**Folding camera quadcopter: product brief**

**Who and why**
- The buyer is a consumer drone brand that sells through large online retailers. They ask for a lower price each season.
- Its customers film on walks and trips. They want a drone that goes into a day bag and avoids obstacles.

**Volume and cost**
- 30,000 aircraft a year.
- Factory cost of at most 110 euros, with battery and without remote.

**Size and mass**
- Folds by hand, without tools and with the propellers left on. Body and folded arms fit within 250 x 150 x 110 mm.
- Under 900 g at take-off with payload, the European class C1 limit.

**Flight**
- 28 minutes of hover without payload, at 90 W.
- Carries 100 g and drops it on command.
- Full thrust at least twice the loaded weight.
- Unfolded arms must not fold up when the motors speed up or brake.

**Camera**
- Steadied about three axes.
- Points from straight down to 20° above level, also while the aircraft tilts by 10°.

**Obstacle sensing**
- Looks all round, over the top of the body, at least once every 2 seconds.
- Stows for transport.
- In flight position it survives a 35 N push from above.

**Power and data**
- The battery comes out without tools and charges overnight, within 8 hours, from a USB-C plug.
- A microSD card (11 mm wide, 1 mm thick) can be changed without opening the body.

**Environment**
- Dry weather, air from 0 to 40 °C.

**Design reasoning**

**What the brief asks of the rotors**

I estimate 705 g, so 805 g with the payload, or 7.9 N. Twice that is 15.8 N. I size each rotor for 4.5 N, which makes 18 N.

Hover without payload takes 0.705 x 9.81 / 4 = 1.73 N a rotor. With 220 mm propellers the ideal power is about 7.5 W each, 30 W in all. That leaves 60 W of the 90 for blade, motor and electronics losses. Propellers of 150 mm would raise the ideal figure by 220/150, to 44 W, and put the 28 minutes at risk.

**Long arms in a short bag**

The fold pivots lie only 112 mm apart along the body. Four arms folding end to end in one plane would have to share that length, 56 mm each with the motor, which is far too short for these propellers. So the front and rear arms fold at two levels. The front rotors turn 39 mm above the rear ones, and the folded arms pass each other. Front arms reach 134.2 mm to the rotor and swing 123° rearward; rear arms reach 138 mm and swing 122° forward. The front blades pass about 3 mm outside the nose's corner.

**Arms that are cheap and stiff**

Carbon tubes would be lighter, but each needs cutting, bonding and a machined hinge end, 120,000 times a year. The cost aim decides for injection-moulded PA6-GF30, with knuckle, channel and motor pod in one piece.

The arm is a channel 12.5 mm wide with 1.4 mm walls, open below for the core and the wires. An open channel twists easily, so a cover is tongued, glued and screwed into it to make a closed tube. At full thrust a front hinge carries 4.5 N x 134.2 mm = 0.60 N m. The fixed cam below and the pin above take this as a couple about 12 mm apart, so 50 N each.

**A fold that holds itself**

The motor's peak torque of 0.07 N m also acts on the arm and tries to fold it. A friction hinge would loosen with wear. Instead, a spring in the knuckle presses a keyed cam into one of two grooves. Each groove lies about 7° past a stop, so the spring keeps pushing the arm against that stop.

The spring is compressed by 1.9 mm at about 20 N/mm, which gives 38 N. The ridge bears at its outer ends, so 38 N x tan 35° x 4.5 mm = 0.12 N m before friction. With friction I estimate 0.16 N m.

The sliding cam is metal injection moulded and the fixed cam pressed and sintered, both hardened. Milling 240,000 such pieces a year would not fit the price. The hinge pins are cold headed.

**Motors and battery**

Each propeller sits directly on an outrunner of 1,000 rpm/V. That constant gives 0.0095 N m per ampere, so 7 A makes the 0.07 N m peak. At 8,500 rpm this is 62 W, against an ideal 31 W for 4.5 N of thrust. The motor is rated for 35 W, so full thrust is for short bursts. Two 683 ball bearings carry the shaft. Base and bell are turned aluminium, with the bearing seats cut in one chucking. Stator and magnet ring are bought.

Three 3.8 V, 4,500 mAh pouch cells hold 11.4 V x 4.5 Ah = 51 Wh. At 90 W, 0.47 h uses 42 Wh. The pack slides in from the tail on two rails, and two sprung catches hold it. Its case is flame-retardant ABS, welded ultrasonically.

**Keeping the picture still**

Three small direct-drive motors carry the camera. If a 20 g camera sits 1 mm off balance, that costs 0.2 mN m, against 3.5 mN m rated. Geared servos would be stronger, but their backlash shows in the picture. Pitch travels from 110° down to 35° up, roll 35° each way. The gimbal rests on four hollow silicone balls, with an estimated bounce below 30 Hz, and posts in the roof keep it from leaving them.

**Seeing over its own back**

Fixed sensors on each side leave gaps between their beams. One ultrasonic pair that turns at 60 rpm leaves none: an echo from 3 m takes 17 ms, in which the head turns 6°. The middle of the pair must be at a height of 106 mm to look over the nose. The head top is then at 114 mm, too high for the bag, so the head sinks by 19 mm.

An M3 lead screw lifts it. Its 0.5 mm pitch climbs at only 3.4°, so friction locks it without a brake. The 35 N push on the middle of the head acts 23 mm behind the screw, a moment of 0.8 N m. A 10.5 mm bush passes that to a steel rod, with about 77 N at each end of the bush. The rod's two seats are about 30 mm apart, so each takes 27 N, and ribs in the roof brace the upper one.

**Letting go of 100 g**

The load hangs on a 2 mm steel pin across a slot in the belly. It rubs on the load and on its own supports, so at a friction of 0.3 drawing it takes 2 x 0.3 x 1 N = 0.6 N; the linear servo gives 2 N over 7 mm.

**Shells for 30,000 a year**

Hull, upper shell, belly cover and deck are moulded in PC-ABS, mostly with 1.5 to 1.7 mm walls and 0.6° of draft. The hull's side vents and rear forks need a slide on each side. Lenses and light guide are PC, the catches and the head's carriage acetal. The heat spreader under the video module is stamped.

The hinge pins also locate the shells. The right-hand holes are round, 3.05 mm; the left-hand ones are slots 3.4 mm long, because two round holes about 80 mm apart would bind on moulding scatter.

**Wires past nine moving joints**

Three motor wires and a lamp lead run inside each arm. In front they pass the knuckle in a groove, at the rear under an arch, and a slack bight in the hull takes up the fold. The front arms also carry antenna leads to the legs. Fine loose wires go through the gimbal motors' hollow shafts, and a slip ring serves the turning sensor. The battery leads run side by side, so that their fields largely cancel at the compass.

**Building and repairing it**

Motors go on the arms first, then wires, lamps and covers. The rear arms are laid in and the belly closed; its hinge pins go in before its screws. Deck, boards and head follow from above, the gimbal from the front, then the front arms. Leads to the video module must be plugged in before the belly closes, all others but the nose lamps' before the roof does. Propellers come off with two screws each. To reach the boards, one prises off the glued nose trim and unplugs the nose lamps, then takes off the hinge covers, the front pins and the roof's screws.

**Check against the brief**

- Folded size: met for body and arms, 226 x 116 x 100 mm with the camera against 250 x 150 x 110 mm. The blades must splay by 34° to clear the body and then span about 215 mm, so the bag needs soft sides.
- Folding by hand, propellers on: met by calculation. At the cam's crest the spring reaches 52 N, so the detent takes about 0.16 x 52 / 38 = 0.22 N m, under 2 N at the pod.
- Take-off mass: met on the estimate, 805 g against 900 g; to be weighed, since mouldings and wiring may come out heavier.
- Hover of 28 minutes at 90 W: the energy is there; to be tested.
- Thrust: 18 / 7.9 = 2.3 by calculation; to be tested.
- Payload and release: met by calculation, with 2 N against 0.6 N.
- Arms staying open: met by calculation, 0.12 against 0.07 N m.
- Camera: range met, with 35° up against 30° needed and 110° down against 100°; steadiness to be tested.
- Sensing: one turn a second against one in 2 seconds, and the head sinks to 95 mm against 110 mm; rate and stowing met. Whether echoes from the nose and the propellers disturb it is to be tested, and so is the 35 N push.
- Charging: 4.5 Ah / 0.7 A = 6.4 h at full current, within the 8 h by calculation; to be tested. The charger's 13.0 V limit must be confirmed before cells are connected.
- Removable battery and microSD slot: met. Two catches pressed by hand free the pack, and the 11 x 1 mm card passes a notch in the belly's side, about 12 mm wide and over 3 mm high.
- Environment: hover in 40 °C air is to be tested. At 0 °C the cells give less than their 51 Wh; their maker's cold discharge curve must show that the 42 Wh for the hover remain. Full throttle is a burst rating. The motors are open and unsealed, so dry weather only.
- Cost: not costed; parts and assembly must be priced against the 110 euros before release. Moulded arms, pressed and moulded cams, headed pins and bought modules serve it.

design.py (build123d, millimetres) builds the pieces and their assembly, and ends with product, the parts list, where each made piece names the folder of its shop programs. Its other words: bodies: what moves as one, the first standing still; joins: how the copies of a body hold; joints: a tree, each at 0 in the pose drawn; stops: copies that meet at the end of a range; couples: gears, screws, belts and cables; followers: pushed along until they touch; springs: their two ends; cables: drawn only; order: each copy with the way it comes from, and how far; show: about six seconds of the product at work; yearly: how many are made in a year; spec: the ratings, loads, sizes and flows of such a product; drives: what moves each axis; tools: tool points with their payload; balances: it walks, flies, swims or balances; unit: two parts of one bought reducer or screw. Part 1 of 4:

FILE: design.py
"""Folding camera quadcopter with a three-axis gimbal and a lifting obstacle head.

x is the aircraft's right, y its nose, z up; the origin lies on the floor under the middle of the rotors.
"""
import math
from functools import cache

from build123d import *


# ---- Mouldings
WALL = 1.6
DRAFT = 0.6
SHELL_PILOT, SHELL_CLEAR, SHELL_BOSS = 1.6, 2.3, 4.0  # for 2 mm thread-forming screws
SMALL_PILOT, SMALL_CLEAR, SMALL_BOSS = 1.3, 2.0, 3.6  # for 1.7 mm thread-forming screws
TINY_PILOT, TINY_CLEAR = 1.1, 1.6  # for 1.4 mm thread-forming screws
HEAD_CLEAR = 4.4  # lets a 2 mm screw's head and its driver through
SOCKET_WALL, SOCKET_H, SOCKET_PLAY = 1, 1.2, 0.5  # a ring round a boss's tip guides one moulding onto the next; the hinge pins then locate shell and belly
SOCKET_FIT, SOCKET_SLOT = 0.08, 0.4  # the deck's two rings locate it on the hull: their play, and how far the left one is drawn out
SHELL_FLOAT = 2.6  # ISO 273 coarse, for the screws that join hull, deck, shell and belly

# ---- Fuselage. An outline is a list of (u, v) or (u, v, corner radius); a half is mirrored about u = 0.
WAIST, NOSE_HALF = 32, 41.7
HULL_Z, FLOOR_Z, BELLY_Z = 23, 24.5, 13
SEAM = [(-100, 66), (-70, 66), (-62, 70), (27, 70), (42, 66.2), (68, 66.2), (85, 75.5), (101, 78.5), (140, 84)]  # y, z
SEAM_Z = 70
SEAM_TONGUE, SEAM_RUN = (0.7, 1), (-52, 26)  # on the hull's straight sides: wide and high, from and to
BELLY_LIPS = [(-32, 2), (14, 56)]  # under the hull, inside the belly's rim: from and to
ROOF = [(-92, 17, 77.2, 15, 0.3), (18, 19, 92.8, 24, 0.4), (128, 21.5, 99.1, 19, 0.9)]  # y, ridge x, ridge z, slope of the side facet, step
CROWN = 1.3
TAIL = [(12, -86, 30), (23.2, -84.7, 3), (WAIST, -70.8, 3)]
TAIL_ROLL = [(-85, 60), (-84.3, 72.5, 14), (-72, 81.7, 25), (-20, 91)]  # y, z
# The back in three runs of rows: y, half width, and the width and drop of the bevel along its edge
BACK = [[(-92, WAIST, 2.5, 4), (-32, WAIST, 2.5, 4.5), (27, WAIST, 2.8, 6.5)],
        [(27, WAIST, 2.8, 6.5), (36, 36.2, 6.6, 8), (48, NOSE_HALF, 2.2, 3.8)],
        [(48, NOSE_HALF, 2.2, 3.8), (88, NOSE_HALF, 1.8, 2.8), (128, NOSE_HALF, 1.8, 2.8)]]
NOSE = [(NOSE_HALF + 2, 99), (22.5, 122, 3), (11, 125.8, 40)]
TRIM_DEPTH = 3
NOSE_FACE = [(11, 99.9, 60), (21.3, 99, 2), (NOSE_HALF, 90.6, 2.5), (NOSE_HALF, 78.5, 2), (33, 70, 2), (22, 82.5, 3)]  # x, z
EYE = [(38.5, 87.5, 2), (27.5, 92.3, 2), (24, 87.5, 2), (33, 75, 2), (38.5, 80, 2)]  # x, z
EYE_RING, GUIDE_T = 2, 1.6
CHIN, CHIN_SUNK = [(22, 84), (29, 76)], 1  # under the nose's face: x, z
CHIN_SLOT, CHIN_SLOT_Z, CHIN_SLOT_PITCH = (3.4, 2.4), 79.8, 4.8
LIGHT_BAR, LIGHT_BAR_Z = (32, 3.6), 92.5
EAR = [(-42, 24.5, 6, 5.5), (-56, 25.5, 7.5, 7), (-68, 26.5, 8.8, 8.4), (-86, 26.5, 8.8, 8.4)]  # y, centre x, half width, half height
EAR_Z = 74.5
EAR_CUT = [(10, -72), (23.8, -84.6, 1.5), (40, -61.4), (40, -30), (10, -30)]
BADGE = [(16.3, -44.5, 0.8), (15.7, -64.5, 5)]
BEZEL = [(17, 16, 0.8), (17, 60, 9)]
INLAY, INLAY_SUNK, BEZEL_RING = 1.1, 0.6, 39
VENT = [(-23, 67), (-58, 67.5), (-67.5, 63), (-67.5, 56), (-62, 53.5), (-42, 53.5)]  # y, z
VENT_HOLE, VENT_PITCH, VENT_SUNK = 1.3, (3.2, 2.4), 0.3
BAY_HALF, BAY_Y, BAY_Z = 28, 70, 70  # the gimbal's bay
CARD_SLOT_Y, CARD_SLOT_Z = 26, 19.6
LUGS = [(s * 26, y) for y in (-61, 8) for s in (1, -1)]
NOSE_SCREWS = [(s * 25, 78) for s in (1, -1)]
BELLY_SCREWS, BELLY_BOSS, BELLY_SEAT = [(s * 17, y) for y in (-68, 62) for s in (1, -1)], 4.4, BELLY_Z + 3.6
DECK_SCREWS = [(s * 20, 63) for s in (1, -1)]
DECK_Z, DECK_LOW_Z, DECK_T = 66.5, 56, 1.5

# ---- Arms: pivot x, y; heading; length; knuckle radius; knuckle underside; top and rim at the pod; pod top; sense and angle of the fold; height of the wires' way
FRONT = dict(pivot=(40.5, 54), heading=34.2, length=134.2, knuckle=8, root=52.2, top=55.5, rim=42.5, pod=58.5, fold=-1, swing=122.7, way=6.5)
REAR = dict(pivot=(39, -58), heading=-31.2, length=138, knuckle=6.5, root=12.5, top=19, rim=6.5, pod=19.5, fold=1, swing=121.8, way=5.5)
BLADE_SPLAY = 34
FOLD_PAD_X, FOLD_PAD_Y = 32.6, (-19, -14)  # folded, the front legs lie against the rear forks, and the rear arms against these pads on the belly's rim
ARM_W, ARM_WALL, ARM_R = 12.5, 1.4, 4.5
ROOT_H, ROOT_L, FORK_PLAY = 13.8, 21, 0.2
WIRE_RING, WIRE_EXIT = (5.55, 6.95), 85  # in the front knuckle: inner and outer radius, and the angle from which it lies open
ROOT_WEB = 1.4  # from the knuckle to the first boss
COVER_FROM, COVER_DEPTH = 26, 3.5
COVER_SCREWS = (36, 108)
COVER_TONGUE = (3.9, 4.78, 1.5)  # glued inside the arm's walls, so that arm and cover twist as a closed tube: inner and outer half width, height
POD_R, POD_BORE, POD_BLEND = 13.8, 12.2, 1.5
AIR_SLOT, AIR_SLOTS_X, AIR_SLOT_PITCH = (1.6, 5), 95, 3.2  # the motor draws its cooling air through these
LEG_SCREWS, LENS_SCREWS = [(1, 10), (1, -10)], [(0.6, 9), (0.6, -9)]
LEG_TIP, LEG_LEAN, FOOT_H = -10, 15, 2
LAMP_X = 8.2
LAMP_BOARD, LAMP_CORNER, LAMP_LEAD, LAMP_PAD_Y, LAMP_RIB = (9, 6, 0.8), 0.8, 3.2, 1, 2.2
LENS_W, LENS_H = 6, 8

# ---- Fold detent, from the lower face of the fork
PIN_D, PIN_PLAY, PIN_HEAD, PIN_SOCKET, PIN_THREAD = 3, 0.05, (5.5, 1.3), (2, 1.1), 3.5
PIN_SLOT = 3.4  # the length of the left pins' slots, and the bore of the fixed cam, which its tang locates
LEDGE_T = 2.4
PIN_GRIP = LEDGE_T + ROOT_H + 2 * FORK_PLAY
CAM_D, CAM_H, CAM_RISE, CAM_FLANK, CAM_SPAN = 9.2, 3, 1, 35, 136
CAM_TANG, CAM_TANG_R = (7, 6.4, 1.2), 1  # oblong, so that it seats only with the grooves at the stops
SLIDE_D, SLIDE_LUG, SLIDE_Z, SLIDE_T = 7, 4, 3.52, 2
KNUCKLE_BORE_H, KEYWAY_H, SPRING_GRIP = 12.4, 7, 1
# Cams and keyways are greased. 38 N on the 35 degree flanks hold the arm with 0.16 N m, against 0.07 N m of the motor's reaction.
HINGE_SPRING = dict(wire=1, outer=6.6, active_coils=2.5, free_length=8.8, fitted_length=round(KNUCKLE_BORE_H - SLIDE_Z - SLIDE_T, 2))

# ---- Rotor, from the top of its pod
SEAT_Z, BASE_T, BASE_D, TUBE_D, TUBE_TOP = -4.6, 2.5, 22, 9, 4.6
MOTOR_PCD, LEAD_PCD, LEAD_HOLE = 13, 16.6, 3.4
STATOR_D, STATOR_Z, STATOR_H, STATOR_SEAT = 20, -0.9, 5, 10.6
RING_D, RING_BORE = 23.6, 20.6
BELL_D, BELL_Z, BELL_WEB, BELL_TOP, BELL_BEVEL = 26, 0.5, 5.4, 8.2, 2
BELL_VENT, BELL_VENTS = 3.2, [(s * 5.4, t * 4.6) for s in (1, -1) for t in (1, -1)]
BELL_BORE, LEAD_IN = RING_D + 0.04, 0.3
SPIGOT_D, SPIGOT_H = 6, 2
SHAFT_D, SHAFT_FIT, SHAFT_END, COLLAR_D, SHIM_T = 3, 3.03, -6.6, 4.2, 0.3
CLIP_Z, CLIP_T, CLIP_GROOVE = SEAT_Z - SHIM_T - 0.62, 0.6, 2.3  # DIN 6799
GROOVE_Z = (CLIP_Z - 0.03, CLIP_Z + CLIP_T + 0.02)
BEARING_SEAT, IDLER_SEAT, BEARING_W, BEARING_STOP = 6.99, 6.96, 3, 6  # 683, 7 across, pressed into aluminium and into nylon
HUB_D, HUB_T, HUB_SCREW = 20.5, 2.2, 6.5
BLADE_PIVOT, BLADE_Z, BLADE_ROOT_T, BLADE_EYE, BLADE_PIN, PIN_SEAT = 8, 17.4, 2.8, 4, 2.5, 2.48
PLATE_Z, PLATE_T = 19, 2
PIN_TOP, PIN_L = PLATE_Z + 1.3, 10  # each blade's pin is shut in between the hub and a shoulder in the plate
BLADE_SWING = 96
# radius, leading edge across and up, trailing edge across and up, thickness, camber, thickness at the tail
BLADE = [(13.2, 4, 0, -4, 0, 2.6, 0, 2.2), (18, 5.6, 0.6, -7.4, -2, 2.6, 0.3, 1.3), (23, 8, 1.3, -12.4, -4.8, 2.3, 0.8, 0.9), (28, 8.9, 1.6, -14.2, -5.9, 2.1, 1.1, 0.8),
         (48.5, 7.7, 1.2, -13.6, -5.5, 1.8, 1, 0.8), (69, 6.4, 0.6, -11.3, -4.5, 1.6, 0.8, 0.8), (89.5, 4.9, 0.1, -7.9, -3, 1.3, 0.5, 0.8),
         (110, 3.2, -0.3, -2.6, -1.4, 1.1, 0.1, 0.8)]
SECTION = [(0.04, 0.5), (0.16, 0.88), (0.36, 1), (0.7, 0.78), (1, 0)]  # from the round nose: share of the chord, share of the thickness
TAIL_BEVEL = (0.5, 0.15)  # long and deep; filled nylon runs no thinner than 0.8, so the section keeps that up to this bevel on both faces
ROTOR_ANGLE = {"front right": 121.7, "front left": 51.7, "rear right": 42.5, "rear left": 131.3}

# ---- Gimbal
YAW_Y, PITCH_Y, GIMBAL_Z = 105, 115, 44  # the yaw axis passes through the centre of mass of what it turns
SERVO_D, SERVO_L, SERVO_SCREW = 15, 7, 4.5  # the small brushless motors
SERVO_BORE, SERVO_CLEAR = 3.6, 1.8
YOKE_T = 1.8
LOOM_HOLE, LOOM_Z, LOOM_Y = 3, 60, 102  # where the wires pass through the two yokes
PLATE_UNDER, PLATE_THICK = 78, 1.6  # damping plate
DAMPERS = [(s * x, y) for x, y in ((23.3, 92), (20.5, 110)) for s in (1, -1)]
DAMPER_NECK, DAMPER_BORE, DAMPER_LIP, DAMPER_BALL, DAMPER_WALL = 5.8, 4.7, 0.7, 8, 0.5
LIFT_STOPS, FLOAT = [(s * 12, 111) for s in (1, -1)], 1.5  # posts in the roof stop the gimbal before it can leave its dampers
YAW_LEAD_X = -10
ROLL_FACE_Y = 92
YOKE_X, YOKE_DISC = 22.5, 20
CAMERA = (30, 30, 29)  # wide, long, high
MAIN_LENS, TELE_LENS = (6.5, -6, 12.4), (7, 7.5, 7)  # x, z, diameter
CAMERA_SCREWS = [(-9, 8), (-9, -8)]
PITCH_STOP, PITCH_STOP_X = (6, 9), (-19, -17.2)  # from the pitch axis; the camera's ribs and the fork's lug overlap between these

# ---- Obstacle head
HEAD_Y, HEAD_D, HEAD_Z, HEAD_TOP, HEAD_LIFT = 34, 35.5, 92, 114, 19
HEAD_WINDOW, HEAD_GAP = 19, 0.7
SONAR_D, SONAR_AT = 7.5, (4.6, 15.2, 106.3)  # the ultrasonic sender and receiver, and the middle of the right one's face
SONAR_L, SONAR_BACK = 5, 5.5
SLIP_RING, SPINDLE_D, SLIP_COLLAR = (6.5, 8.5), 3, (5.4, 1.5)  # across and high
SCAN_LEAD = (0, HEAD_Y + 10)
LEAD_SCREW_Y = 57
RODS, ROOF_RIB_Y = [(s * 13, 53) for s in (1, -1)], 63.2
CARRIAGE_TOP, BUSH_L, BUSH_BORES = 91.5, 10.5, (2.1, 2.3)  # one bush guides; the other only stops it turning

# ---- Battery
PACK_HALF, PACK_Y, PACK_Z, PACK_SPLIT, PACK_WALL = 25, (-73, 32), (24.7, 62.8), 44, 1.2
TONGUE = (0.55, 0.8)  # locates the lid for the ultrasonic weld: wide, high
CELL, CELL_PITCH, TAB = (46.4, 96, 10), 11.4, (5, 0.2, 2.4)  # the tab: wide, thick, and the height of its foot
FOAM, FOAM_X, FOAM_T = (8, 80), 16, (2, 4)  # strips between the cells and under the lid leave them room to swell by a tenth
PACK_RAIL_X = (19.5, 21.5)
CAP_STEP_Z, CAP_FRONT = 48, -71.3
BUTTON_Z, BUTTON_D, DOTS_Z, DOT_PITCH, PORT_Z = 46.5, 11, 59.2, 7.1, 30
SWITCH_H, BUTTON_FLANGE, PIPE_BAR, BUTTON_FACE = 2.5, (6, 7.2), (6.3, 7.5), 8.9  # over the face of the battery's board
DOT_D, PIPE_PLAY = 1.5, 0.2  # the dots' holes, and the play of the light pipe's rods in them
CATCH_Z, CATCH_H, CATCH_TRAVEL = 58, 10, 1.6
CATCH_EAR = (1.3, 1)  # above and below, in slots of the cap that stop the catch square: thick, high
CATCH_SPRING = dict(wire=0.45, outer=3.8, active_coils=5.5, free_length=8.6, fitted_length=6)  # 4.5 N, and 7.3 N pressed in
PACK_BOARD, PACK_BOARD_CORNER, PACK_BOARD_Y, PACK_BOARD_Z, PACK_BOARD_GRIP = (28, 35, 1), 1, -77, 44, 0.8
LAND_T = 0.4  # the lands on the back of the battery's board, with their solder
PLUG_Z = 34
PLUG_FLANGE, PLUG_PLAY = (9.5, PACK_Y[1] - 2.9), 0.1  # the half width and the rear face of the plug's flange, and its play in the tray's ribs

# ---- Boards and modules
POWER_BOARD, POWER_AT = (44, 78, 1.2), (0, -26, 71.2)
FLIGHT_BOARD, FLIGHT_AT = (38, 38, 1.2), (0, POWER_AT[1], 77.4)
STACK_SCREWS = [(s * 15.25, FLIGHT_AT[1] + t * 15.25) for t in (1, -1) for s in (1, -1)]  # the 30.5 mm flight-stack pattern
GIMBAL_BOARD, GIMBAL_BOARD_AT = (44, 22, 1), (0, 93, 83)
GIMBAL_BOARD_SCREWS = [(s * 16.5, GIMBAL_BOARD_AT[1]) for s in (1, -1)]
GPS_AT, GPS_SCREWS = (0, 73.5, 88), [(s * 13, 73.5) for s in (1, -1)]
VIDEO_AT, VIDEO_SCREWS = (-5, 32, 20), [(-19, 45), (9, 19)]
SPREADER_Z, SPREADER_T, SPREADER_SCREWS = 16.2, 0.8, [(-5, 53), (-5, 11)]
DOWN_CAMERA, SPOTLIGHT = (0, -46), (0, -60)
RELEASE_Z, RELEASE_STROKE, RELEASE_SCREWS = 18, 7, [(11, -30), (11, -14)]
NOSE_RIB_Y, NOSE_LAMP_Z, NOSE_LAMPS = 108.5, 91.2, (-21, 0, 21)
POWER_TOP = POWER_AT[2] + POWER_BOARD[2]
# Where the leads meet the boards, from each board's middle; the phases and the lamp are those of the front right arm
PHASE_PADS, LAMP_PAD = [(13.5, 24), (13.5, 28.2), (13.5, 32.4)], (18, 36.6)
BATTERY_PAD, LINK_PLUG, LIFT_PLUG = (2.8, 35.4), (0, -29.4), (18.6, 0)
PLUG_IN, FINE_PLUG_IN = 15.6, 16.7
FLIGHT_PLUGS = {"gimbal": (5.5, PLUG_IN), "receiver": (-5.5, PLUG_IN), "video": (-PLUG_IN, 5.5), "belly": (-PLUG_IN, -5.5),
                "scanner": (FINE_PLUG_IN, 7.3), "sonar": (PLUG_IN, -1.1), "release": (PLUG_IN, -8), "link": (0, -PLUG_IN)}
GIMBAL_PLUG, PICTURE_PLUG = (10, -7.6), (-9.6, -7.6)
LOOM_PLUGS = {name: (x, 8.7) for name, x in (("yaw", -16.8), ("roll", -8), ("pitch", 0.8), ("camera", 10.4), ("lamps", 18.4))}
CELL_Y, CELL_Z = PACK_Y[0] + 1.6, [PACK_Z[0] + PACK_WALL + k * CELL_PITCH for k in range(3)]  # their rear ends and undersides
TAB_X, TAB_UP, STRAP_Z, THERMISTOR_Z = 7.8, CELL_PITCH / 2, 59.3, 42.5

SUB, CUT_TO = Mode.SUBTRACT, Mode.INTERSECT
PLANES = {"x": lambda at: Plane.YZ.offset(at), "y": lambda at: Plane.XZ.offset(-at), "z": lambda at: Plane.XY.offset(at)}


# ======================================================================== features
def slope(degrees):
    return math.tan(math.radians(degrees))


def both(half):
    """An outline from its right half."""
    return [*half, *[(-p[0], *p[1:]) for p in reversed(half)]]


def rect(u0, u1, v0, v1, r=0):
    return [(u0, v0, r), (u1, v0, r), (u1, v1, r), (u0, v1, r)]


def outline_edges(points, plane, inset):
    """Lines and arcs round the points, with their corner radii, moved inward by inset."""
    spots = [Vector(p[0], p[1]) for p in points]
    turn = math.copysign(1, sum(a.cross(b).Z for a, b in zip(spots, spots[1:] + spots[:1])))
    corners = []
    for k, (spot, point) in enumerate(zip(spots, points)):
        a, b = (spot - spots[k - 1]).normalized(), (spots[(k + 1) % len(spots)] - spot).normalized()
        na, nb = Vector(-a.Y, a.X) * turn, Vector(-b.Y, b.X) * turn
        tip = spot + (na + nb) * (inset / (1 + na.dot(nb)))
        if len(point) < 3 or not point[2]:
            corners.append([tip])
            continue
        radius = max(point[2] - inset * math.copysign(1, a.cross(b).Z * turn), 0.2)
        half = math.acos(a.dot(b)) / 2
        leg = radius * math.tan(half)
        corners.append([tip - a * leg, tip + (b - a).normalized() * radius * (1 / math.cos(half) - 1), tip + b * leg])
    edges = []
    for corner, following in zip(corners, corners[1:] + corners[:1]):
        if len(corner) == 3:
            edges.append(Edge.make_three_point_arc(*map(plane.from_local_coords, corner)))
        edges.append(Edge.make_line(*map(plane.from_local_coords, (corner[-1], following[0]))))
    return edges


def outline(points, plane=Plane.XY, inset=0.0):
    return Wire(outline_edges(points, plane, inset))


def wall_face(low, high):
    """The face between two edges: a plane or a cone where they allow it, else ruled."""
    a, b, c, d = low @ 0, low @ 1, high @ 1, high @ 0
    if low.geom_type == GeomType.LINE and abs((b - a).cross(d - a).normalized().dot(c - a)) < 1e-8:
        return Face(Wire.make_polygon([a, b, c, d]))
    if low.geom_type == GeomType.CIRCLE:
        normal = (a - low.arc_center).cross(low % 0).normalized()
        if (high.arc_center - low.arc_center).cross(normal).length < 1e-8 and (low % 0 - high % 0).length + (low % 1 - high % 1).length < 1e-8:
            return Face.revolve(Edge.make_line(a, d), math.degrees(low.length / low.radius), Axis(low.arc_center, normal))
    return Face.make_surface_from_curves(low, high)


def ruled(*rings):
    """The solid through rings of edges."""
    walls = [wall_face(*edges) for low, high in zip(rings, rings[1:]) for edges in zip(low, high)]
    return Solid(Shell([Face(Wire(rings[0])), *walls, Face(Wire(rings[-1]))]))


class Pad(BasePartObject):
    """An outline extruded along an axis from a to b, narrowing by its draft."""

    def __init__(self, points, a, b, axis="z", draft=DRAFT, inset=0.0, mode=Mode.ADD):
        start, end = PLANES[axis](a), PLANES[axis](b)
        if draft:
            solid = ruled(outline_edges(points, start, inset), outline_edges(points, end, inset + abs(b - a) * slope(draft)))
        else:
            solid = Solid.extrude(Face(outline(points, start, inset)), end.origin - start.origin)
        super().__init__(solid, mode=mode)


class Taper(BasePartObject):
    """A ruled loft through (level, outline) or (level, outline, inset) rows along an axis."""

    def __init__(self, rows, axis="z", inset=0.0, mode=Mode.ADD):
        super().__init__(ruled(*[outline_edges(r[1], PLANES[axis](r[0]), inset + sum(r[2:])) for r in rows]), mode=mode)


class Boss(BasePartObject):
    """A round boss from its root a to its tip b, where it is d across."""

    def __init__(self, d, a, b, axis="z", draft=DRAFT, mode=Mode.ADD):
        start = PLANES[axis](a).origin
        plane, length = Plane(start, z_dir=PLANES[axis](b).origin - start), abs(b - a)
        solid = Solid.make_cone(d / 2 + length * slope(draft), d / 2, length, plane) if draft else Solid.make_cylinder(d / 2, length, plane)
        super().__init__(solid, mode=mode)


class Rod(Boss):
    """A plain cylinder from a to b."""

    def __init__(self, d, a, b, axis="z", mode=Mode.ADD):
        super().__init__(d, a, b, axis, 0, mode)


class Bore(Boss):
    """A hole from its mouth a to its floor b, where it is d across."""

    def __init__(self, d, a, b, axis="z", draft=0):
        super().__init__(d, a, b, axis, draft, SUB)


class Block(BasePartObject):
    """A box between its faces."""

    def __init__(self, x0, x1, y0, y1, z0, z1, mode=Mode.ADD):
        super().__init__(Solid.make_box(abs(x1 - x0), abs(y1 - y0), abs(z1 - z0), Plane((min(x0, x1), min(y0, y1), min(z0, z1)))), mode=mode)


class Turned(BasePartObject):
    """A (radius, z) outline revolved about z."""

    def __init__(self, points, mode=Mode.ADD):
        super().__init__(Solid.revolve(Face(outline(points, Plane.XZ)), 360, Axis.Z), mode=mode)


class Slotted(BasePartObject):
    """A turned outline, drawn out along x into a slot."""

    def __init__(self, points, length, mode=Mode.ADD):
        section = Face(outline(points, Plane.YZ.offset(length / 2)))
        halves = [Solid.extrude(section, (-length, 0, 0)), Solid.revolve(section, 180, Axis((length / 2, 0, 0), (0, 0, -1)))]
        super().__init__(halves[0].fuse(halves[1], *[half.rotate(Axis.Z, 180) for half in halves]).clean(), mode=mode)


def pair(shape):
    """A right-hand body and its mirror image."""
    return [shape, shape.mirror(Plane.YZ)]


def along_y(points):
    return [(x, 0, z) for x, z in points]


def mirrored(right, plane=Plane.YZ):
    with BuildPart() as part:
        add(right)
        mirror(about=plane, mode=Mode.REPLACE)
    return part.part


def hinge_place(arm, side=1):
    """The frame of an open arm: origin under its pivot, x toward its pod."""
    return Location((side * arm["pivot"][0], arm["pivot"][1], 0), (0, 0, 90 + side * (arm["heading"] - 90)))


def ledge_z(arm):
    return arm["root"] - FORK_PLAY


def fork_z(arm):
    return arm["root"] + ROOT_H + FORK_PLAY


def cam_place(arm, side=1):
    """The fixed cam: its tang bisects the open and the folded heading."""
    return hinge_place(arm, side) * Location((0, 0, ledge_z(arm)), (0, 0, side * arm["fold"] * arm["swing"] / 2))


# ======================================================================== fuselage skin
def ridge(y):
    """Ridge x, ridge z, facet slope and step at y, on parabolas through the rows of ROOF."""
    weights = [math.prod((y - q[0]) / (p[0] - q[0]) for q in ROOF if q is not p) for p in ROOF]
    return [sum(w * row[k] for w, row in zip(weights, ROOF)) for k in range(1, 5)]


def crown(y):
    x, z, fall, step = ridge(y)
    return 0, z - step + 1.5 * CROWN, 0.22 * x * x / CROWN


def back_section(y, half, bevel, drop, inset):
    """Across the back: a crowned strip, a step, a sloping facet, a bevel and the side."""
    x, z, fall, step = ridge(y)
    edge = z - (half - bevel - x) * slope(fall)
    strip = [(x, z - step)] if inset else [(x - 0.8, z - step), (x, z)]
    side = [(half - bevel, edge, 3), (half - (edge - drop - SEAM_Z) * slope(DRAFT), edge - drop, 3), (half + (SEAM_Z - 55) * slope(DRAFT), 55)]
    return outline([crown(y), *both([*strip, *side])], PLANES["y"](y), inset)


@cache
def under_strip(depth):
    """All that lies more than depth under the crowned strip."""
    rows = [(y, [crown(y), *both([(ridge(y)[0] - 0.8, ridge(y)[1] - ridge(y)[3]), (40, ridge(y)[1] - 9), (40, 20)])]) for y in (-92, 18, 128)]
    return Solid.make_loft([outline(points, PLANES["y"](y), depth) for y, points in rows])


@cache
def under_seam(lift=0.0):
    with BuildPart() as part:
        Pad([*[(y, z + lift) for y, z in SEAM], (SEAM[-1][0], -30), (SEAM[0][0], -30)], -90, 90, "x", 0)
    return part.part


@cache
def behind_nose(depth):
    """All that lies more than depth behind the nose's face."""
    with BuildPart() as part:
        with Locations((0, -depth)):
            Pad(both([(60, -120), (60, 81.3), *NOSE]), 0, 130, draft=0)
    return part.part


@cache
def ear(inset=0.0):
    """The lobe at each corner of the tail, cut off by a slanting face."""
    with BuildPart() as part:
        for y, x, half_w, half_h in EAR:
            with BuildSketch(PLANES["y"](y)):
                with Locations((x, EAR_Z)):
                    Ellipse(half_w - inset, half_h - inset, rotation=180)
        loft()
        Pad(EAR_CUT, 62, 90, draft=2, inset=inset, mode=CUT_TO)
    return part.part


@cache
def ear_room(inset):
    with BuildPart() as part:
        add(ear(inset))
        Pad(TUB, SEAM[0][1], 90, inset=inset + 0.05, mode=CUT_TO)
    return part.part


@cache
def hinge_block(inset=0.0):
    """The upper jaw of the front fork."""
    x, y = FRONT["pivot"]
    with BuildPart() as part:
        Pad(rect(34, x + 8, y - 9.3, y + 13.4, 2.5), 60, 90, inset=inset)
        split(bisect_by=Plane((x + 8, y, 76.8 - inset), z_dir=(0.4, 0, 1)), keep=Keep.BOTTOM)
        if not inset:
            fillet(part.faces().sort_by(Axis.Z)[-1].edges(), 1.5)
    return part.part


@cache
def back(inset=0.0):
    """The body of the upper shell, down to below its seam and on past the nose."""
    with BuildPart() as part:
        for k, rows in enumerate(BACK):
            add(Solid.make_loft([back_section(*row, inset) for row in rows], ruled=k == 1))
        Pad(both([*TAIL[:2], (WAIST + 17.6, -43), (60, 140)]), 50, 110, inset=inset - (66 - 50) * slope(DRAFT), mode=CUT_TO)
        Pad([(TAIL_ROLL[0][0], 40), *TAIL_ROLL[1:], (TAIL_ROLL[-1][0], 120), (150, 120), (150, 40)], -70, 70, "x", 0, inset, CUT_TO)
    return part.part


def vent_holes():
    """Staggered rows inside the outline of the side vent."""
    edges = list(zip(VENT, VENT[1:] + VENT[:1]))
    spots = [(-24 - i * VENT_PITCH[0], 54 + (j + i % 2 / 2) * VENT_PITCH[1]) for i in range(15) for j in range(6)]
    inside = [(y, z) for y, z in spots if all((b[0] - a[0]) * (z - a[1]) - (b[1] - a[1]) * (y - a[0]) > 0 for a, b in edges)]
    return [(y, z) for y, z in inside if abs(y - LUGS[0][1]) > 3.8 or z < DECK_Z - 2.6]


def fork_room(arm, jaw, mouth):
    """What the root of a right-hand arm sweeps between its stops, outside the hull's side; it widens from the jaw's face."""
    half, way = ARM_W / 2 + 0.02, arm["fold"]
    with BuildPart() as part:
        with Locations(hinge_place(arm)):
            Pad([(0, -way * half), (40, -way * half), (40, way * 45), (-25, way * 45), (-25, -way * 6), (0, 0)], jaw, mouth, draft=-DRAFT)
            Boss(2 * arm["knuckle"] + 0.6, mouth, jaw)
        Pad(rect(WAIST + 0.25, 90, -120, 120), jaw, mouth, draft=-DRAFT, mode=CUT_TO)
    return part.part


def wire_window(arm, side):
    """The notch in the fuselage's side that an arm's wires come in by; it faces their way out of the arm through the whole fold."""
    (rear, front), (inner, outer), top = ((42.8, 60.7), (29.5, 39.5), 80) if arm is FRONT else ((-57.2, -47.2), (27, 34), 30)
    sill = arm["root"] + 0.5
    return Pad([(rear - 0.3, top), (rear, sill), (front, sill), (front + 0.3, top)], side * inner, side * outer, "x", 0, mode=Mode.PRIVATE)


def seam_tongues(play=0.0):
    (wide, high), inner = SEAM_TONGUE, WAIST - WALL
    return pair(Pad(rect(inner - 1, inner + wide + 0.1, *SEAM_RUN), SEAM_Z - 0.5, SEAM_Z + high + play, draft=5, inset=-play, mode=Mode.PRIVATE))


def socket_ring(boss, floor, way=1, play=SOCKET_PLAY, slot=0.0):
    """Takes the tip of a boss, with a lead-in."""
    r, root, mouth = (boss + play) / 2, floor - way * 0.3, floor + way * SOCKET_H
    section = [(r, root), (r + SOCKET_WALL, root), (r + SOCKET_WALL, mouth), (r + 0.3, mouth), (r, mouth - way * 0.5)]
    return Slotted(section, slot) if slot else Turned(section)


TUB = both([*TAIL, (WAIST, 60, 3), (25.3, BAY_Y + 0.2, 2)])
TUB_FOOT = (66 - HULL_Z) * slope(DRAFT)  # what the draft takes off it at its floor
CHEEK = [(y, both([(NOSE_HALF + 0.2, 90), (NOSE_HALF - 0.2, high, 2), (x, low, 1)])) for y, high, x, low in
         ((62, 52, 31, 47), (68, 55, 31, 47), (89, 71.5, 31, 56), (96, 77, 33, 69), (125, 78.5, 33, 69.5))]
LEDGE = [(30, 25.5), (42.6, 46.2, 2), (47.8, 49.5, 3), (47.5, 68, 1.2), (30, 68.6)]
LEDGE_Z = 46.6
NOSE_FLOOR = rect(-31, 31, BAY_Y - 3, 90)
LEDGE_POCKET = [(33.6, 35, 0.5), (41.2, 47.6, 2), (46, 50.6, 2), (46, 66.6, 1), (33.6, 66.6, 1)]
HINGE_COVER_SCREW = (36.6, 45.2)
WING, WING_BLEND = [(24, -81.5), (29.2, -79.7, 3), (42.6, -67.2, 3), (46.2, -56, 4), (44.4, -46.3, 3), (28, -38)], 1.2
WING_SLOPES = [((30, -43, 45.5), (30, -65, 47.5), (45.6, -56, 32.6)), ((30, -65, 47.5), (25.5, -80.5, 40), (42.2, -66.8, 33.6))]  # three points of each
WING_POCKET = [(32, -42), (42.6, -47.5), (44.2, -56), (41, -66), (32, -74.5)]


@cache
def wing():
    """The upper jaw of the rear fork, sloping down from the hull's side."""
    with BuildPart() as part:
        Pad(WING, HULL_Z, 55, draft=1)
        for a, b, c in (map(Vector, points) for points in WING_SLOPES):
            split(bisect_by=Plane(a, z_dir=(b - a).cross(c - a)), keep=Keep.BOTTOM)
        top = part.faces().filter_by(lambda face: face.normal_at().Z > 0.5)
        fillet(top.edges().filter_by(lambda edge: edge.center().X > 28 or edge.center().Y < -79), WING_BLEND)
    return part.part


@cache
def wing_pocket():
    with BuildPart() as part:
        ConvexPolyhedron([*[(x, y, HULL_Z - 1) for x, y in WING_POCKET], (32.3, -44.5, 40), (32.3, -64.5, 42.5), (32.3, -74, 35), (42.3, -47.8, 31.2), (43.9, -56, 31.2), (40.7, -65.8, 31.5)])
        with Locations(REAR["pivot"]):
            Boss(6, 46, HULL_Z - 2, draft=1, mode=SUB)
    return part.part


@cache
def gimbal_bay(grow=0.0):
    with BuildPart() as part:
        Pad(rect(-BAY_HALF - 0.5, BAY_HALF + 0.5, BAY_Y - 0.5, 150, 4), HULL_Z - 3, BAY_Z + grow, inset=-grow)
    return part.part


@cache
def hull_room(grow=0.0):
    """The inside of the hull: the battery's bay, the cheeks and the floor of the nose."""
    with BuildPart() as part:
        Taper([(y, both([(40.4, 95), (39.8, high), (x, low)])) for y, high, x, low in
               ((62, 56, 32, 51.3), (68, 57, 32, 51.3), (88, 72.5, 31.8, 60), (91, 74.5, 36.5, 71.6), (97, 78, 33.5, 71.6), (130, 79.2, 33, 71.6))], "y", -grow)
        Pad(rect(-60, 60, 63.7, 150), 45, 100, draft=-1, inset=-grow, mode=CUT_TO)
        for side in (1, -1):
            Pad([(side * 38, 62.4, 0.7), (side * 45.6, 67.1, 0.8), (side * 38, 67.1)], 70, 55 - grow, inset=-grow)
        Pad(rect(-30.2, 30.2, 55, 67), 90, 50 - grow, inset=-grow - 0.15)
        Pad(rect(-29.7, 29.7, BAY_Y - 1.5, 150, 5), BAY_Z + WALL - grow, 30, draft=-DRAFT, inset=grow, mode=SUB)
        Pad(TUB, 90, FLOOR_Z - grow, inset=WALL - grow - 24 * slope(DRAFT))
    return part.part


def lug_blade(x, y, top):
    """The steel that reaches up through the floor to form a lug's underside."""
    side = math.copysign(1, x)
    return Pad(rect(side * 22.4, side * 29.8, y - 3.7, y + 3.7, 0.5), HULL_Z - 1, top, mode=Mode.PRIVATE)


CAM_TANG_PLAN = rect(-CAM_TANG[0] / 2, CAM_TANG[0] / 2, -CAM_TANG[1] / 2, CAM_TANG[1] / 2, CAM_TANG_R)


def cam_seat(arm, side):
    """The pocket that the fixed cam's tang is pressed into, and the hole for the pin: round on the right, a slot along x on the left. Each has a lead-in."""
    r = (PIN_D + PIN_PLAY) / 2
    hole = [(0, -LEDGE_T - 0.1), (r + LEAD_IN + 0.1, -LEDGE_T - 0.1), (r, LEAD_IN - LEDGE_T), (r, 0), (0, 0)]
    with BuildPart() as part:
        with Locations(cam_place(arm, side)):
            Taper([(z, CAM_TANG_PLAN, inset) for z, inset in ((-CAM_TANG[2], 0.02), (-LEAD_IN, 0.02), (0.1, -LEAD_IN))])
        with Locations(cam_place(arm, side).position):
            if side > 0:
                Turned(hole)
            else:
                Slotted(hole, PIN_SLOT - 2 * r)
    return part.part


def insert_hole(mouth, deep):
    """For an M2 heat-set insert, and cored on behind it."""
    Bore(3, mouth - 0.1, mouth + 4.2)
    Bore(2.3, mouth, mouth + deep, draft=1)


def mirror_spots(*spots):
    return [(s * x, *rest) for x, *rest in spots for s in (1, -1)]


# ======================================================================== fuselage
def make_upper_shell():
    top = fork_z(FRONT)
    with BuildPart() as part:
        add(back())
        add(pair(ear()) + pair(hinge_block()))
        with BuildPart(mode=SUB):
            add(back(WALL))
            add(pair(hinge_block(WALL)) + pair(ear_room(WALL)))
            with Locations(*mirror_spots(FRONT["pivot"])):
                Boss(6.4, 100, top - 9, mode=SUB)
            with Locations(*LUGS):
                Boss(SHELL_BOSS, 100, DECK_Z + DECK_T, draft=0.5, mode=SUB)
            with Locations(*NOSE_SCREWS):
                Boss(SHELL_BOSS, 100, BAY_Z + WALL, draft=0.5, mode=SUB)
            with Locations(*NOSE_SCREWS, *LUGS[2:]):
                Taper([(100, rect(-0.65, 0.65, -10, 10)), (77.5, rect(-0.42, 0.42, -2.4, 2.4))], mode=SUB)  # braces the long bosses against the front arms' thrust
            for x, y in NOSE_SCREWS:
                Pad(rect(x, math.copysign(NOSE_HALF, x), y - 0.65, y + 0.65), 100, 80, draft=0.5, mode=SUB)
            with Locations(*GPS_SCREWS):
                Boss(SMALL_BOSS, 100, GPS_AT[2] + 1, mode=SUB)
            with Locations(*RODS):
                Boss(5, 100, CARRIAGE_TOP, mode=SUB)
            for (x, y), (_, ahead) in zip(RODS, GPS_SCREWS):
                Pad(rect(x - 0.6, x + 0.6, y, ahead), 100, CARRIAGE_TOP + 0.3, draft=0.5, mode=SUB)  # a load on the head pushes the rods sideways
            with BuildPart(mode=SUB):
                Pad(rect(-NOSE_HALF, NOSE_HALF, ROOF_RIB_Y - 0.65, ROOF_RIB_Y + 0.65), 100, 75, draft=0.5)  # an arch from side to side
                Pad(both([(NOSE_HALF + 1, 101), (NOSE_HALF + 1, 78), (21, 87.5, 20)]), ROOF_RIB_Y - 1, ROOF_RIB_Y + 1, "y", 0, mode=CUT_TO)
            with Locations(*[(x, NOSE_RIB_Y) for x in NOSE_LAMPS]):
                Pad(rect(-LAMP_RIB, LAMP_RIB, -1.3, 0.12), 100, 88, draft=0.5, mode=SUB)  # carries a nose lamp
            for spots, z in ((LIFT_STOPS, PLATE_UNDER + PLATE_THICK), (GIMBAL_BOARD_SCREWS, GIMBAL_BOARD_AT[2] + GIMBAL_BOARD[2] + 1.4)):
                with Locations(*spots):
                    Boss(2.4, 100, z + FLOAT, draft=1, mode=SUB)
        with BuildPart(mode=SUB):
            add([under_seam(), *seam_tongues(0.06)])
            with Locations(*LUGS):
                Boss(SHELL_BOSS, 100, DECK_Z + DECK_T, draft=0.5, mode=SUB)
            with Locations(*NOSE_SCREWS):
                Boss(SHELL_BOSS, 100, BAY_Z + WALL, draft=0.5, mode=SUB)
        add(behind_nose(TRIM_DEPTH), mode=CUT_TO)
        with BuildPart(mode=SUB):
            Pad(both(BADGE), 70, 110, draft=0, inset=-0.1)
            Pad(both(BEZEL), 70, 110, draft=0, inset=-0.1)
            with Locations((0, HEAD_Y)):
                Rod(BEZEL_RING + 0.2, 70, 110)
            add(under_strip(INLAY_SUNK), mode=SUB)
        with Locations((0, HEAD_Y)):
            Bore(HEAD_D + 2 * HEAD_GAP, 110, 85)
        with Locations(*LUGS):
            Bore(SHELL_PILOT, DECK_Z, DECK_Z + 7.5)
        with Locations(*NOSE_SCREWS):
            Bore(SHELL_PILOT, BAY_Z, BAY_Z + 7.5)
        with Locations(*GPS_SCREWS):
            Bore(SMALL_PILOT, GPS_AT[2], GPS_AT[2] + 5.7)
        with Locations(*RODS):
            Bore(2.05, CARRIAGE_TOP, CARRIAGE_TOP + 2.3)
            Bore(2.05, CARRIAGE_TOP, CARRIAGE_TOP + 0.8, draft=40)  # leads the rod in
        with Locations(*mirror_spots(FRONT["pivot"])):
            insert_hole(top, 11)
    return part.part

def make_hull():
    rear_top, front_ledge = fork_z(REAR), ledge_z(FRONT)
    with BuildPart() as part:
        Pad(TUB, 72, HULL_Z, inset=-6 * slope(DRAFT))
        Taper(CHEEK, "y")
        with BuildPart(mode=Mode.PRIVATE) as ledge:
            Pad(LEDGE, SEAM_Z + 1, LEDGE_Z)
        add(pair(ledge.part) + pair(wing()))
        add(pair(fork_room(FRONT, front_ledge, 80)) + pair(fork_room(REAR, rear_top, 15)), mode=SUB)
        add([gimbal_bay(), hull_room(), *pair(wing_pocket())], mode=SUB)
        with BuildPart(mode=CUT_TO):
            add([under_seam(), *seam_tongues()])
            Pad(NOSE_FLOOR, 60, BAY_Z + WALL, draft=0)
        add(behind_nose(TRIM_DEPTH), mode=CUT_TO)
        Pad(both([(19, 80, 2), (19, 99, 2), (14, 104, 2), (14, 130)]), BAY_Z - 1, 90, draft=0, mode=SUB)  # the gimbal hangs through the floor of the nose
        Pad(both([(PACK_HALF + 0.3, FLOOR_Z - 2), (PACK_HALF + 0.55, CAP_STEP_Z - 0.3), (40, CAP_STEP_Z - 0.3), (40, 80)]), -95, CAP_FRONT + 0.3, "y", 0, mode=SUB)
        Block(-PACK_HALF - 0.3, PACK_HALF + 0.3, -95, CAP_FRONT + 0.3, HULL_Z - 1, FLOOR_Z, mode=SUB)
        for side in (1, -1):
            lip = [(29.1, CAP_FRONT + 0.3), (31, CAP_FRONT + 0.3), (31, CAP_FRONT + 2.1), (28.3, CAP_FRONT + 2.1), (28.3, CAP_FRONT + 1.3)]
            Pad([(side * x, y) for x, y in lip], FLOOR_Z - 0.5, 65, draft=0.5)  # the catch rides over its chamfer and hooks behind it
            rail = [(CAP_FRONT + 0.3, FLOOR_Z - 0.5), (CAP_FRONT + 0.3, FLOOR_Z), (CAP_FRONT + 3, PACK_Z[0]), (PACK_Y[1], PACK_Z[0]), (PACK_Y[1], FLOOR_Z - 0.5)]
            Pad(rail, *[side * x for x in PACK_RAIL_X], "x", 0)  # carries the battery level with its socket
            for run in BELLY_LIPS:
                Pad(rect(side * 28.4, side * 29.7, *run), HULL_Z + 0.5, HULL_Z - 1.1, draft=5)
            for y in (-52, -20, 22):
                Pad(rect(side * (PACK_HALF + 0.2), side * 30.8, y - 0.7, y + 0.7), FLOOR_Z - 0.5, 44, draft=0.5)  # guides the battery
            Pad(rect(side * 18, side * 30.8, PACK_Y[1] + 0.05, PACK_Y[1] + 1.5), FLOOR_Z - 0.5, 36, draft=0.5)  # stops the battery
            add(wire_window(FRONT, side), mode=SUB)
        for x, y in LUGS:
            side = math.copysign(1, x)
            Pad(rect(side * 28.9, side * 31, y - 3, y + 3), FLOOR_Z - 0.5, DECK_Z - 0.1, draft=0)
            Pad(rect(side * 23.2, side * 31, y - 3, y + 3), DECK_Z - 1.7, DECK_Z, draft=0)
            add(lug_blade(x, y, DECK_Z - 1.7), mode=SUB)
        with Locations(*DECK_SCREWS):
            Boss(SHELL_BOSS, FLOOR_Z - 0.5, DECK_LOW_Z, draft=0.5)
            Bore(SHELL_PILOT, DECK_LOW_Z, DECK_LOW_Z - 5.5)
        with Locations(*mirror_spots((12.5, 38))):
            Boss(SHELL_BOSS, FLOOR_Z - 0.5, PLUG_Z - 4)
            Bore(SHELL_PILOT, PLUG_Z - 4, FLOOR_Z)
        with Locations(*BELLY_SCREWS):
            Boss(BELLY_BOSS, HULL_Z + 0.5, BELLY_SEAT)
            Bore(SHELL_PILOT, BELLY_Z, HULL_Z - 0.5)
        for spots, pilot, z in ((VIDEO_SCREWS, TINY_PILOT, VIDEO_AT[2] + 1), (SPREADER_SCREWS, SMALL_PILOT, SPREADER_Z + SPREADER_T), (RELEASE_SCREWS, SMALL_PILOT, HULL_Z - 3)):
            with Locations(*spots):
                Boss(SMALL_BOSS, HULL_Z + 0.5, z)
                Bore(pilot, z, z + 5)
        with Locations(*LUGS):
            Bore(SHELL_FLOAT, DECK_Z + 1, DECK_Z - 3)
        with Locations(*NOSE_SCREWS):
            Bore(SHELL_FLOAT, BAY_Z - 1, BAY_Z + 3)
            socket_ring(SHELL_BOSS, BAY_Z + WALL)
        with Locations(*DAMPERS):
            Bore(DAMPER_NECK, BAY_Z - 1, BAY_Z + 3)
        for x0, x1, y0, y1 in ((25.6, 29.4, -50.6, -36), (-29.4, -25.6, -50.6, -36), (-12, 12, 56.5, 61)):  # cable ways through the floor
            Block(x0, x1, y0, y1, HULL_Z - 1, FLOOR_Z + 1, mode=SUB)
        for side in (1, -1):
            Pad([(side * x, y, r) for x, y, r in LEDGE_POCKET], LEDGE_Z - 1, front_ledge - LEDGE_T, draft=0, mode=SUB)
            add(cam_seat(FRONT, side), mode=SUB)
        with Locations(*mirror_spots(HINGE_COVER_SCREW)):
            Boss(SMALL_BOSS, front_ledge - 1, LEDGE_Z + 1.2, draft=0)
            Bore(SMALL_PILOT, LEDGE_Z, front_ledge + 1)
        with Locations(*mirror_spots(REAR["pivot"])):
            insert_hole(rear_top, 9.5)
        for side in (1, -1):
            Pad([(y, z, 1) for y, z in VENT], side * (WAIST + 1), side * (WAIST - VENT_SUNK), "x", 5, -0.9, SUB)
        with Locations(*[(0, y, z) for y, z in vent_holes()]):
            Bore(VENT_HOLE, 33, 28, "x")
            Bore(VENT_HOLE, -33, -28, "x")
    return part.part


BELLY = [(BELLY_Z, both([(10, -83.6, 30), (19.5, -82.6, 3), (24.5, -73, 3), (24.5, 59, 3), (20.5, 68, 2)]), 0),
         (HULL_Z - 1.5, TUB, TUB_FOOT + 0.15), (HULL_Z, TUB, TUB_FOOT), (HULL_Z + 3, TUB, TUB_FOOT - 0.05)]
SHOULDER_Z = 8.4
SHOULDER_ROWS = [(SHOULDER_Z, [(24, -46, 1), (41.5, -49, 3), (44, -57, 4), (40.5, -65.5, 3), (29.5, -73.5, 2), (24, -73.5, 1)]),
                 (11.5, [(22, -43, 1), (43.6, -47.5, 3), (45.7, -56.3, 4), (42.2, -66.9, 3), (29.5, -77.5, 2), (21, -79, 1)]),
                 (HULL_Z, [(21, -39, 1), (44.3, -46.4, 3), (46.2, -56, 4), (42.6, -67.2, 3), (27.5, -81.2, 2), (20, -82, 1)])]


@cache
def belly_room(grow=0.0):
    with BuildPart() as part:
        Taper([(BELLY_Z + 1.5 - grow, BELLY[0][1], -0.9), *BELLY[1:]], inset=1.7 - grow)
        for side in (1, -1):
            Pad([(side * x, y) for x, y in ((23.5, -46.8), (29.8, -46.8), (30, -62), (38.4, -67.3), (28.8, -74.8), (23.5, -75.5))], HULL_Z + 3, SHOULDER_Z + 2.2 - grow, inset=-grow)
    return part.part


def card_slot():
    return Pad(rect(-34, -24, CARD_SLOT_Y - 6.2, CARD_SLOT_Y + 6.2), 30, CARD_SLOT_Z - 1, mode=Mode.PRIVATE)


def make_belly_cover():
    ledge = ledge_z(REAR)
    with BuildPart() as part:
        Taper(BELLY[:3])
        with BuildPart(mode=Mode.PRIVATE) as shoulder:
            Taper(SHOULDER_ROWS)
        add(pair(shoulder.part))
        for side in (1, -1):
            Pad(rect(side * 30, side * FOLD_PAD_X, *FOLD_PAD_Y, 0.5), HULL_Z, HULL_Z - 1.6)
        add(pair(fork_room(REAR, ledge, 40)), mode=SUB)
        with BuildPart(mode=SUB):
            add(belly_room())
            with Locations(*BELLY_SCREWS):
                Rod(BELLY_BOSS + SOCKET_PLAY + 2 * SOCKET_WALL, BELLY_Z, BELLY_SEAT, mode=SUB)
            for y in (-3.6, 2.2):  # cheeks of the payload slot
                Pad(rect(-7.5, 7.5, y, y + 1.4), BELLY_Z, RELEASE_Z + 2.5, mode=SUB)
        for side in (1, -1):
            add(cam_seat(REAR, side), mode=SUB)
            add(wire_window(REAR, side), mode=SUB)
        with Locations(*mirror_spots(REAR["pivot"])):
            Bore(PIN_HEAD[0] + 0.5, SHOULDER_Z - 1, ledge - LEDGE_T)
        with Locations(*BELLY_SCREWS):
            Bore(HEAD_CLEAR, BELLY_Z - 1, BELLY_Z + 2)
            Bore(SHELL_FLOAT, BELLY_Z, HULL_Z)
            socket_ring(BELLY_BOSS, BELLY_SEAT)
        with Locations(*LUGS):
            Bore(HEAD_CLEAR, SHOULDER_Z - 1, HULL_Z, draft=0.5)  # the upper shell's screws are reached with the belly shut
        Block(-6, 6, -2.1, 2.1, BELLY_Z - 1, BELLY_Z + 2, mode=SUB)  # payload slot
        Pad([(-1.15, 30), (-1.1, RELEASE_Z - 1.1, 1), (1.1, RELEASE_Z - 1.1, 1), (1.15, 30)], -5, 5, "y", 0, mode=SUB)
        with Locations(DOWN_CAMERA, SPOTLIGHT):
            Bore(7, BELLY_Z - 1, BELLY_Z + 2)
        with Locations((VIDEO_AT[0], VIDEO_AT[1], BELLY_Z)):
            with GridLocations(0, 4, 1, 8):
                Block(-12, 12, -0.9, 0.9, -1, 2, mode=SUB)  # cooling slots
        add(card_slot(), mode=SUB)
    return part.part


def make_hinge_cover_right():
    with BuildPart() as part:
        Pad(LEDGE_POCKET, LEDGE_Z, LEDGE_Z + 1.2, draft=0, inset=0.1)
        with Locations(HINGE_COVER_SCREW):
            Bore(SMALL_CLEAR, LEDGE_Z, LEDGE_Z + 2)
    return part.part


def make_hinge_cover_left():
    return mirrored(make_hinge_cover_right())


@cache
def nose_slab(front, rear):
    with BuildPart() as part:
        add(behind_nose(front))
        add(behind_nose(rear), mode=SUB)
    return part.part


def eyes(inset, draft=1):
    return pair(Pad(EYE, 96, 130, "y", draft, inset - 14 * slope(draft), Mode.PRIVATE))


def light_bar(inset):
    w, h = LIGHT_BAR
    return Pad(rect(-w / 2, w / 2, LIGHT_BAR_Z - h / 2, LIGHT_BAR_Z + h / 2, 1.5), 116, 130, "y", 1, inset - 0.15, Mode.PRIVATE)


def chin_slots():
    """Three to a side; the air for the boards comes in by these."""
    w, h = CHIN_SLOT
    slot = Pad(rect(-w / 2, w / 2, -h / 2, h / 2, 0.6), 120, 126, "y", -1, mode=Mode.PRIVATE)
    return [Pos(k * CHIN_SLOT_PITCH, 0, CHIN_SLOT_Z) * slot for k in range(-3, 4) if k]


def make_nose_trim():
    with BuildPart() as part:
        Pad(both(NOSE_FACE), 96, 128, "y")
        add(nose_slab(0, TRIM_DEPTH), mode=CUT_TO)
        with BuildPart():
            Pad(both(CHIN), 96, 128, "y")
            add(nose_slab(CHIN_SUNK, TRIM_DEPTH), mode=CUT_TO)
        add([*eyes(0), light_bar(0), *chin_slots()], mode=SUB)
    return part.part


def make_light_guide():
    with BuildPart() as part:
        add([*eyes(0.1), light_bar(0.1)])
        add(nose_slab(-0.3, TRIM_DEPTH + 0.5), mode=CUT_TO)
        with BuildPart():
            Pad(both([(21, 95.4), (27.8, 93.2), (39.2, 88), (39.2, 79.8), (33, 74), (21.5, 89.6)]), 90, 130, "y", 0)
            add(nose_slab(TRIM_DEPTH, TRIM_DEPTH + GUIDE_T), mode=CUT_TO)
        with BuildPart(mode=SUB):
            add(eyes(EYE_RING, 0))
            add(behind_nose(1.6), mode=SUB)
    return part.part


def make_eye_window_right():
    with BuildPart() as part:
        add(eyes(EYE_RING + 0.05, 0)[0])
        add(nose_slab(0, 1.6), mode=CUT_TO)
    return part.part


def make_eye_window_left():
    return mirrored(make_eye_window_right())


def make_badge():
    with BuildPart() as part:
        Pad(both(BADGE), 70, 110, draft=0)
        add(under_strip(INLAY_SUNK - INLAY), mode=CUT_TO)
        add(under_strip(INLAY_SUNK), mode=SUB)
    return part.part


def make_bezel():
    with BuildPart() as part:
        Pad(both(BEZEL), 70, 110, draft=0)
        with Locations((0, HEAD_Y)):
            Rod(BEZEL_RING, 70, 110)
        add(under_strip(INLAY_SUNK - INLAY), mode=CUT_TO)
        add(under_strip(INLAY_SUNK), mode=SUB)
        with Locations((0, HEAD_Y)):
            Bore(HEAD_D + 2 * HEAD_GAP, 110, 85)
    return part.part


def make_deck():
    """The roof of the battery's bay: it carries the boards and, on a lower step, the lift."""
    top, low_top, step = DECK_Z + DECK_T, DECK_LOW_Z + DECK_T, PACK_Y[1] + 1
    with BuildPart() as part:
        Pad(both([(27, -68, 2), (29, -64, 1), (29, -57, 1), (24, -54), (24, 2), (29.4, 4, 1), (29.4, 12, 1), (20, 18), (20, step + 1)]), DECK_Z, top, draft=0)
        Pad([(step, DECK_LOW_Z), (step - 0.15, DECK_Z + 0.5), (step - 0.15, top), (step + 1.4, top), (step + 1.55, DECK_LOW_Z)], -17, 17, "x", 0)
        Pad(both([(17, step + 0.5), (17, 56), (23.5, 59, 1), (23.5, 66.5, 2)]), DECK_LOW_Z, low_top, draft=0)
        for side in (1, -1):
            Pad(rect(side * 11, side * 12.2, -66, step + 0.5), DECK_Z + 0.5, PACK_Z[1] + 0.3)  # holds the battery down
        with Locations(*STACK_SCREWS):
            Boss(SHELL_BOSS + 0.4, top - 0.5, POWER_AT[2], draft=1.5)
            Bore(SHELL_PILOT, POWER_AT[2], DECK_Z - 0.1, draft=0.5)
        with Locations(*RODS):
            Boss(4.4, low_top - 0.5, CARRIAGE_TOP - BUSH_L - HEAD_LIFT, draft=1.5)
            Bore(1.98, 70, low_top)
        with Locations(*LUGS, *DECK_SCREWS):
            Bore(SHELL_FLOAT, 70, 50)
        with Locations(*LUGS[2:]):
            socket_ring(SHELL_BOSS, top)
        for screw, slot in zip(DECK_SCREWS, (0, SOCKET_SLOT)):
            with Locations(screw):
                socket_ring(SHELL_BOSS, DECK_LOW_Z, -1, SOCKET_FIT, slot)
        with Locations((0, LEAD_SCREW_Y)):
            Bore(5.3, 70, 50)
            with GridLocations(9, 0, 2, 1):
                Bore(SERVO_CLEAR, 70, 50)
    return part.part


# ======================================================================== arms and folds
def arm_rim(arm):
    """The lower edge of an arm, from its knuckle to its pod: (x, z)."""
    return [(-30, arm["root"]), (ROOT_L, arm["root"]), (arm["length"] - POD_R - 1, arm["rim"]), (arm["length"] + 40, arm["rim"])]


def rim_z(arm, x):
    (x0, z0), (x1, z1) = arm_rim(arm)[1:3]
    return z0 + (z1 - z0) * min(max((x - x0) / (x1 - x0), 0), 1)


def under_rim(arm, lift=0.0):
    return Pad([*[(x, z + lift) for x, z in arm_rim(arm)], (arm["length"] + 40, -40), (-30, -40)], -50, 50, "y", 0, mode=Mode.PRIVATE)


def arm_beam(arm, start, end, inset=0.0):
    """The arm between knuckle and pod, with a round back and drafted sides."""
    def row(x, top):
        low = rim_z(arm, x)
        return x, both([(ARM_W / 2 - (top - low) * slope(1), top, ARM_R), (ARM_W / 2 + 5 * slope(1), low - 5)])
    top = arm["root"] + ROOT_H
    return Taper([row(start, top), row(ROOT_L, top), row(arm["length"] - POD_R - 2, arm["top"]), row(end, arm["top"] - 0.3)], "x", inset, Mode.PRIVATE)


def pod_spots(radius, start):
    return [(radius * math.cos(math.radians(start + 120 * k)), radius * math.sin(math.radians(start + 120 * k))) for k in range(3)]


MOTOR_SCREWS, LEAD_HOLES = pod_spots(MOTOR_PCD / 2, 60), pod_spots(LEAD_PCD / 2, 0)


def pod_floor(arm):
    return arm["pod"] + SEAT_Z - 1.5


def inner_knuckle(arm, mode):
    """The knuckle as the channel meets it, drafted for the core."""
    Boss(2 * arm["knuckle"] - 0.35, arm["root"] + ROOT_H + 1, arm["root"] - 6, mode=mode)


def wire_way(arm):
    """From the channel toward the hull, open at every angle of the fold: a groove round the front knuckle, an arch in the wall beside the rear one."""
    (inner, outer), low, high = WIRE_RING, arm["root"] - 1, arm["root"] + arm["way"]
    with BuildPart() as part:
        if arm is FRONT:
            Boss(2 * outer, low, high)
            Pad(rect(-10, 10, -1.5, -10), low, high, mode=CUT_TO)
            Pad(rect(4, 9.5, -1.5, -4.8), low, high)
            Pad([(0, 0), (-12, 3.5), (-12, -12), (12 * slope(90 - WIRE_EXIT), -12)], low, high)
            Boss(2 * inner - 0.1, high + 1, low - 1, mode=SUB)
        else:
            Pad([(0, low), (arm["knuckle"] + 5.5, low), (arm["knuckle"] + 2.5, high, 3), (0, high)], 2, 8, "y", 0)
            inner_knuckle(arm, SUB)
    return part.part


def lens_notch():
    x, z = FRONT["length"], FRONT["rim"]
    return Pad(rect(x + 10, x + 16, -LENS_W / 2, LENS_W / 2), z - 1, z + LENS_H, draft=1, mode=Mode.PRIVATE)
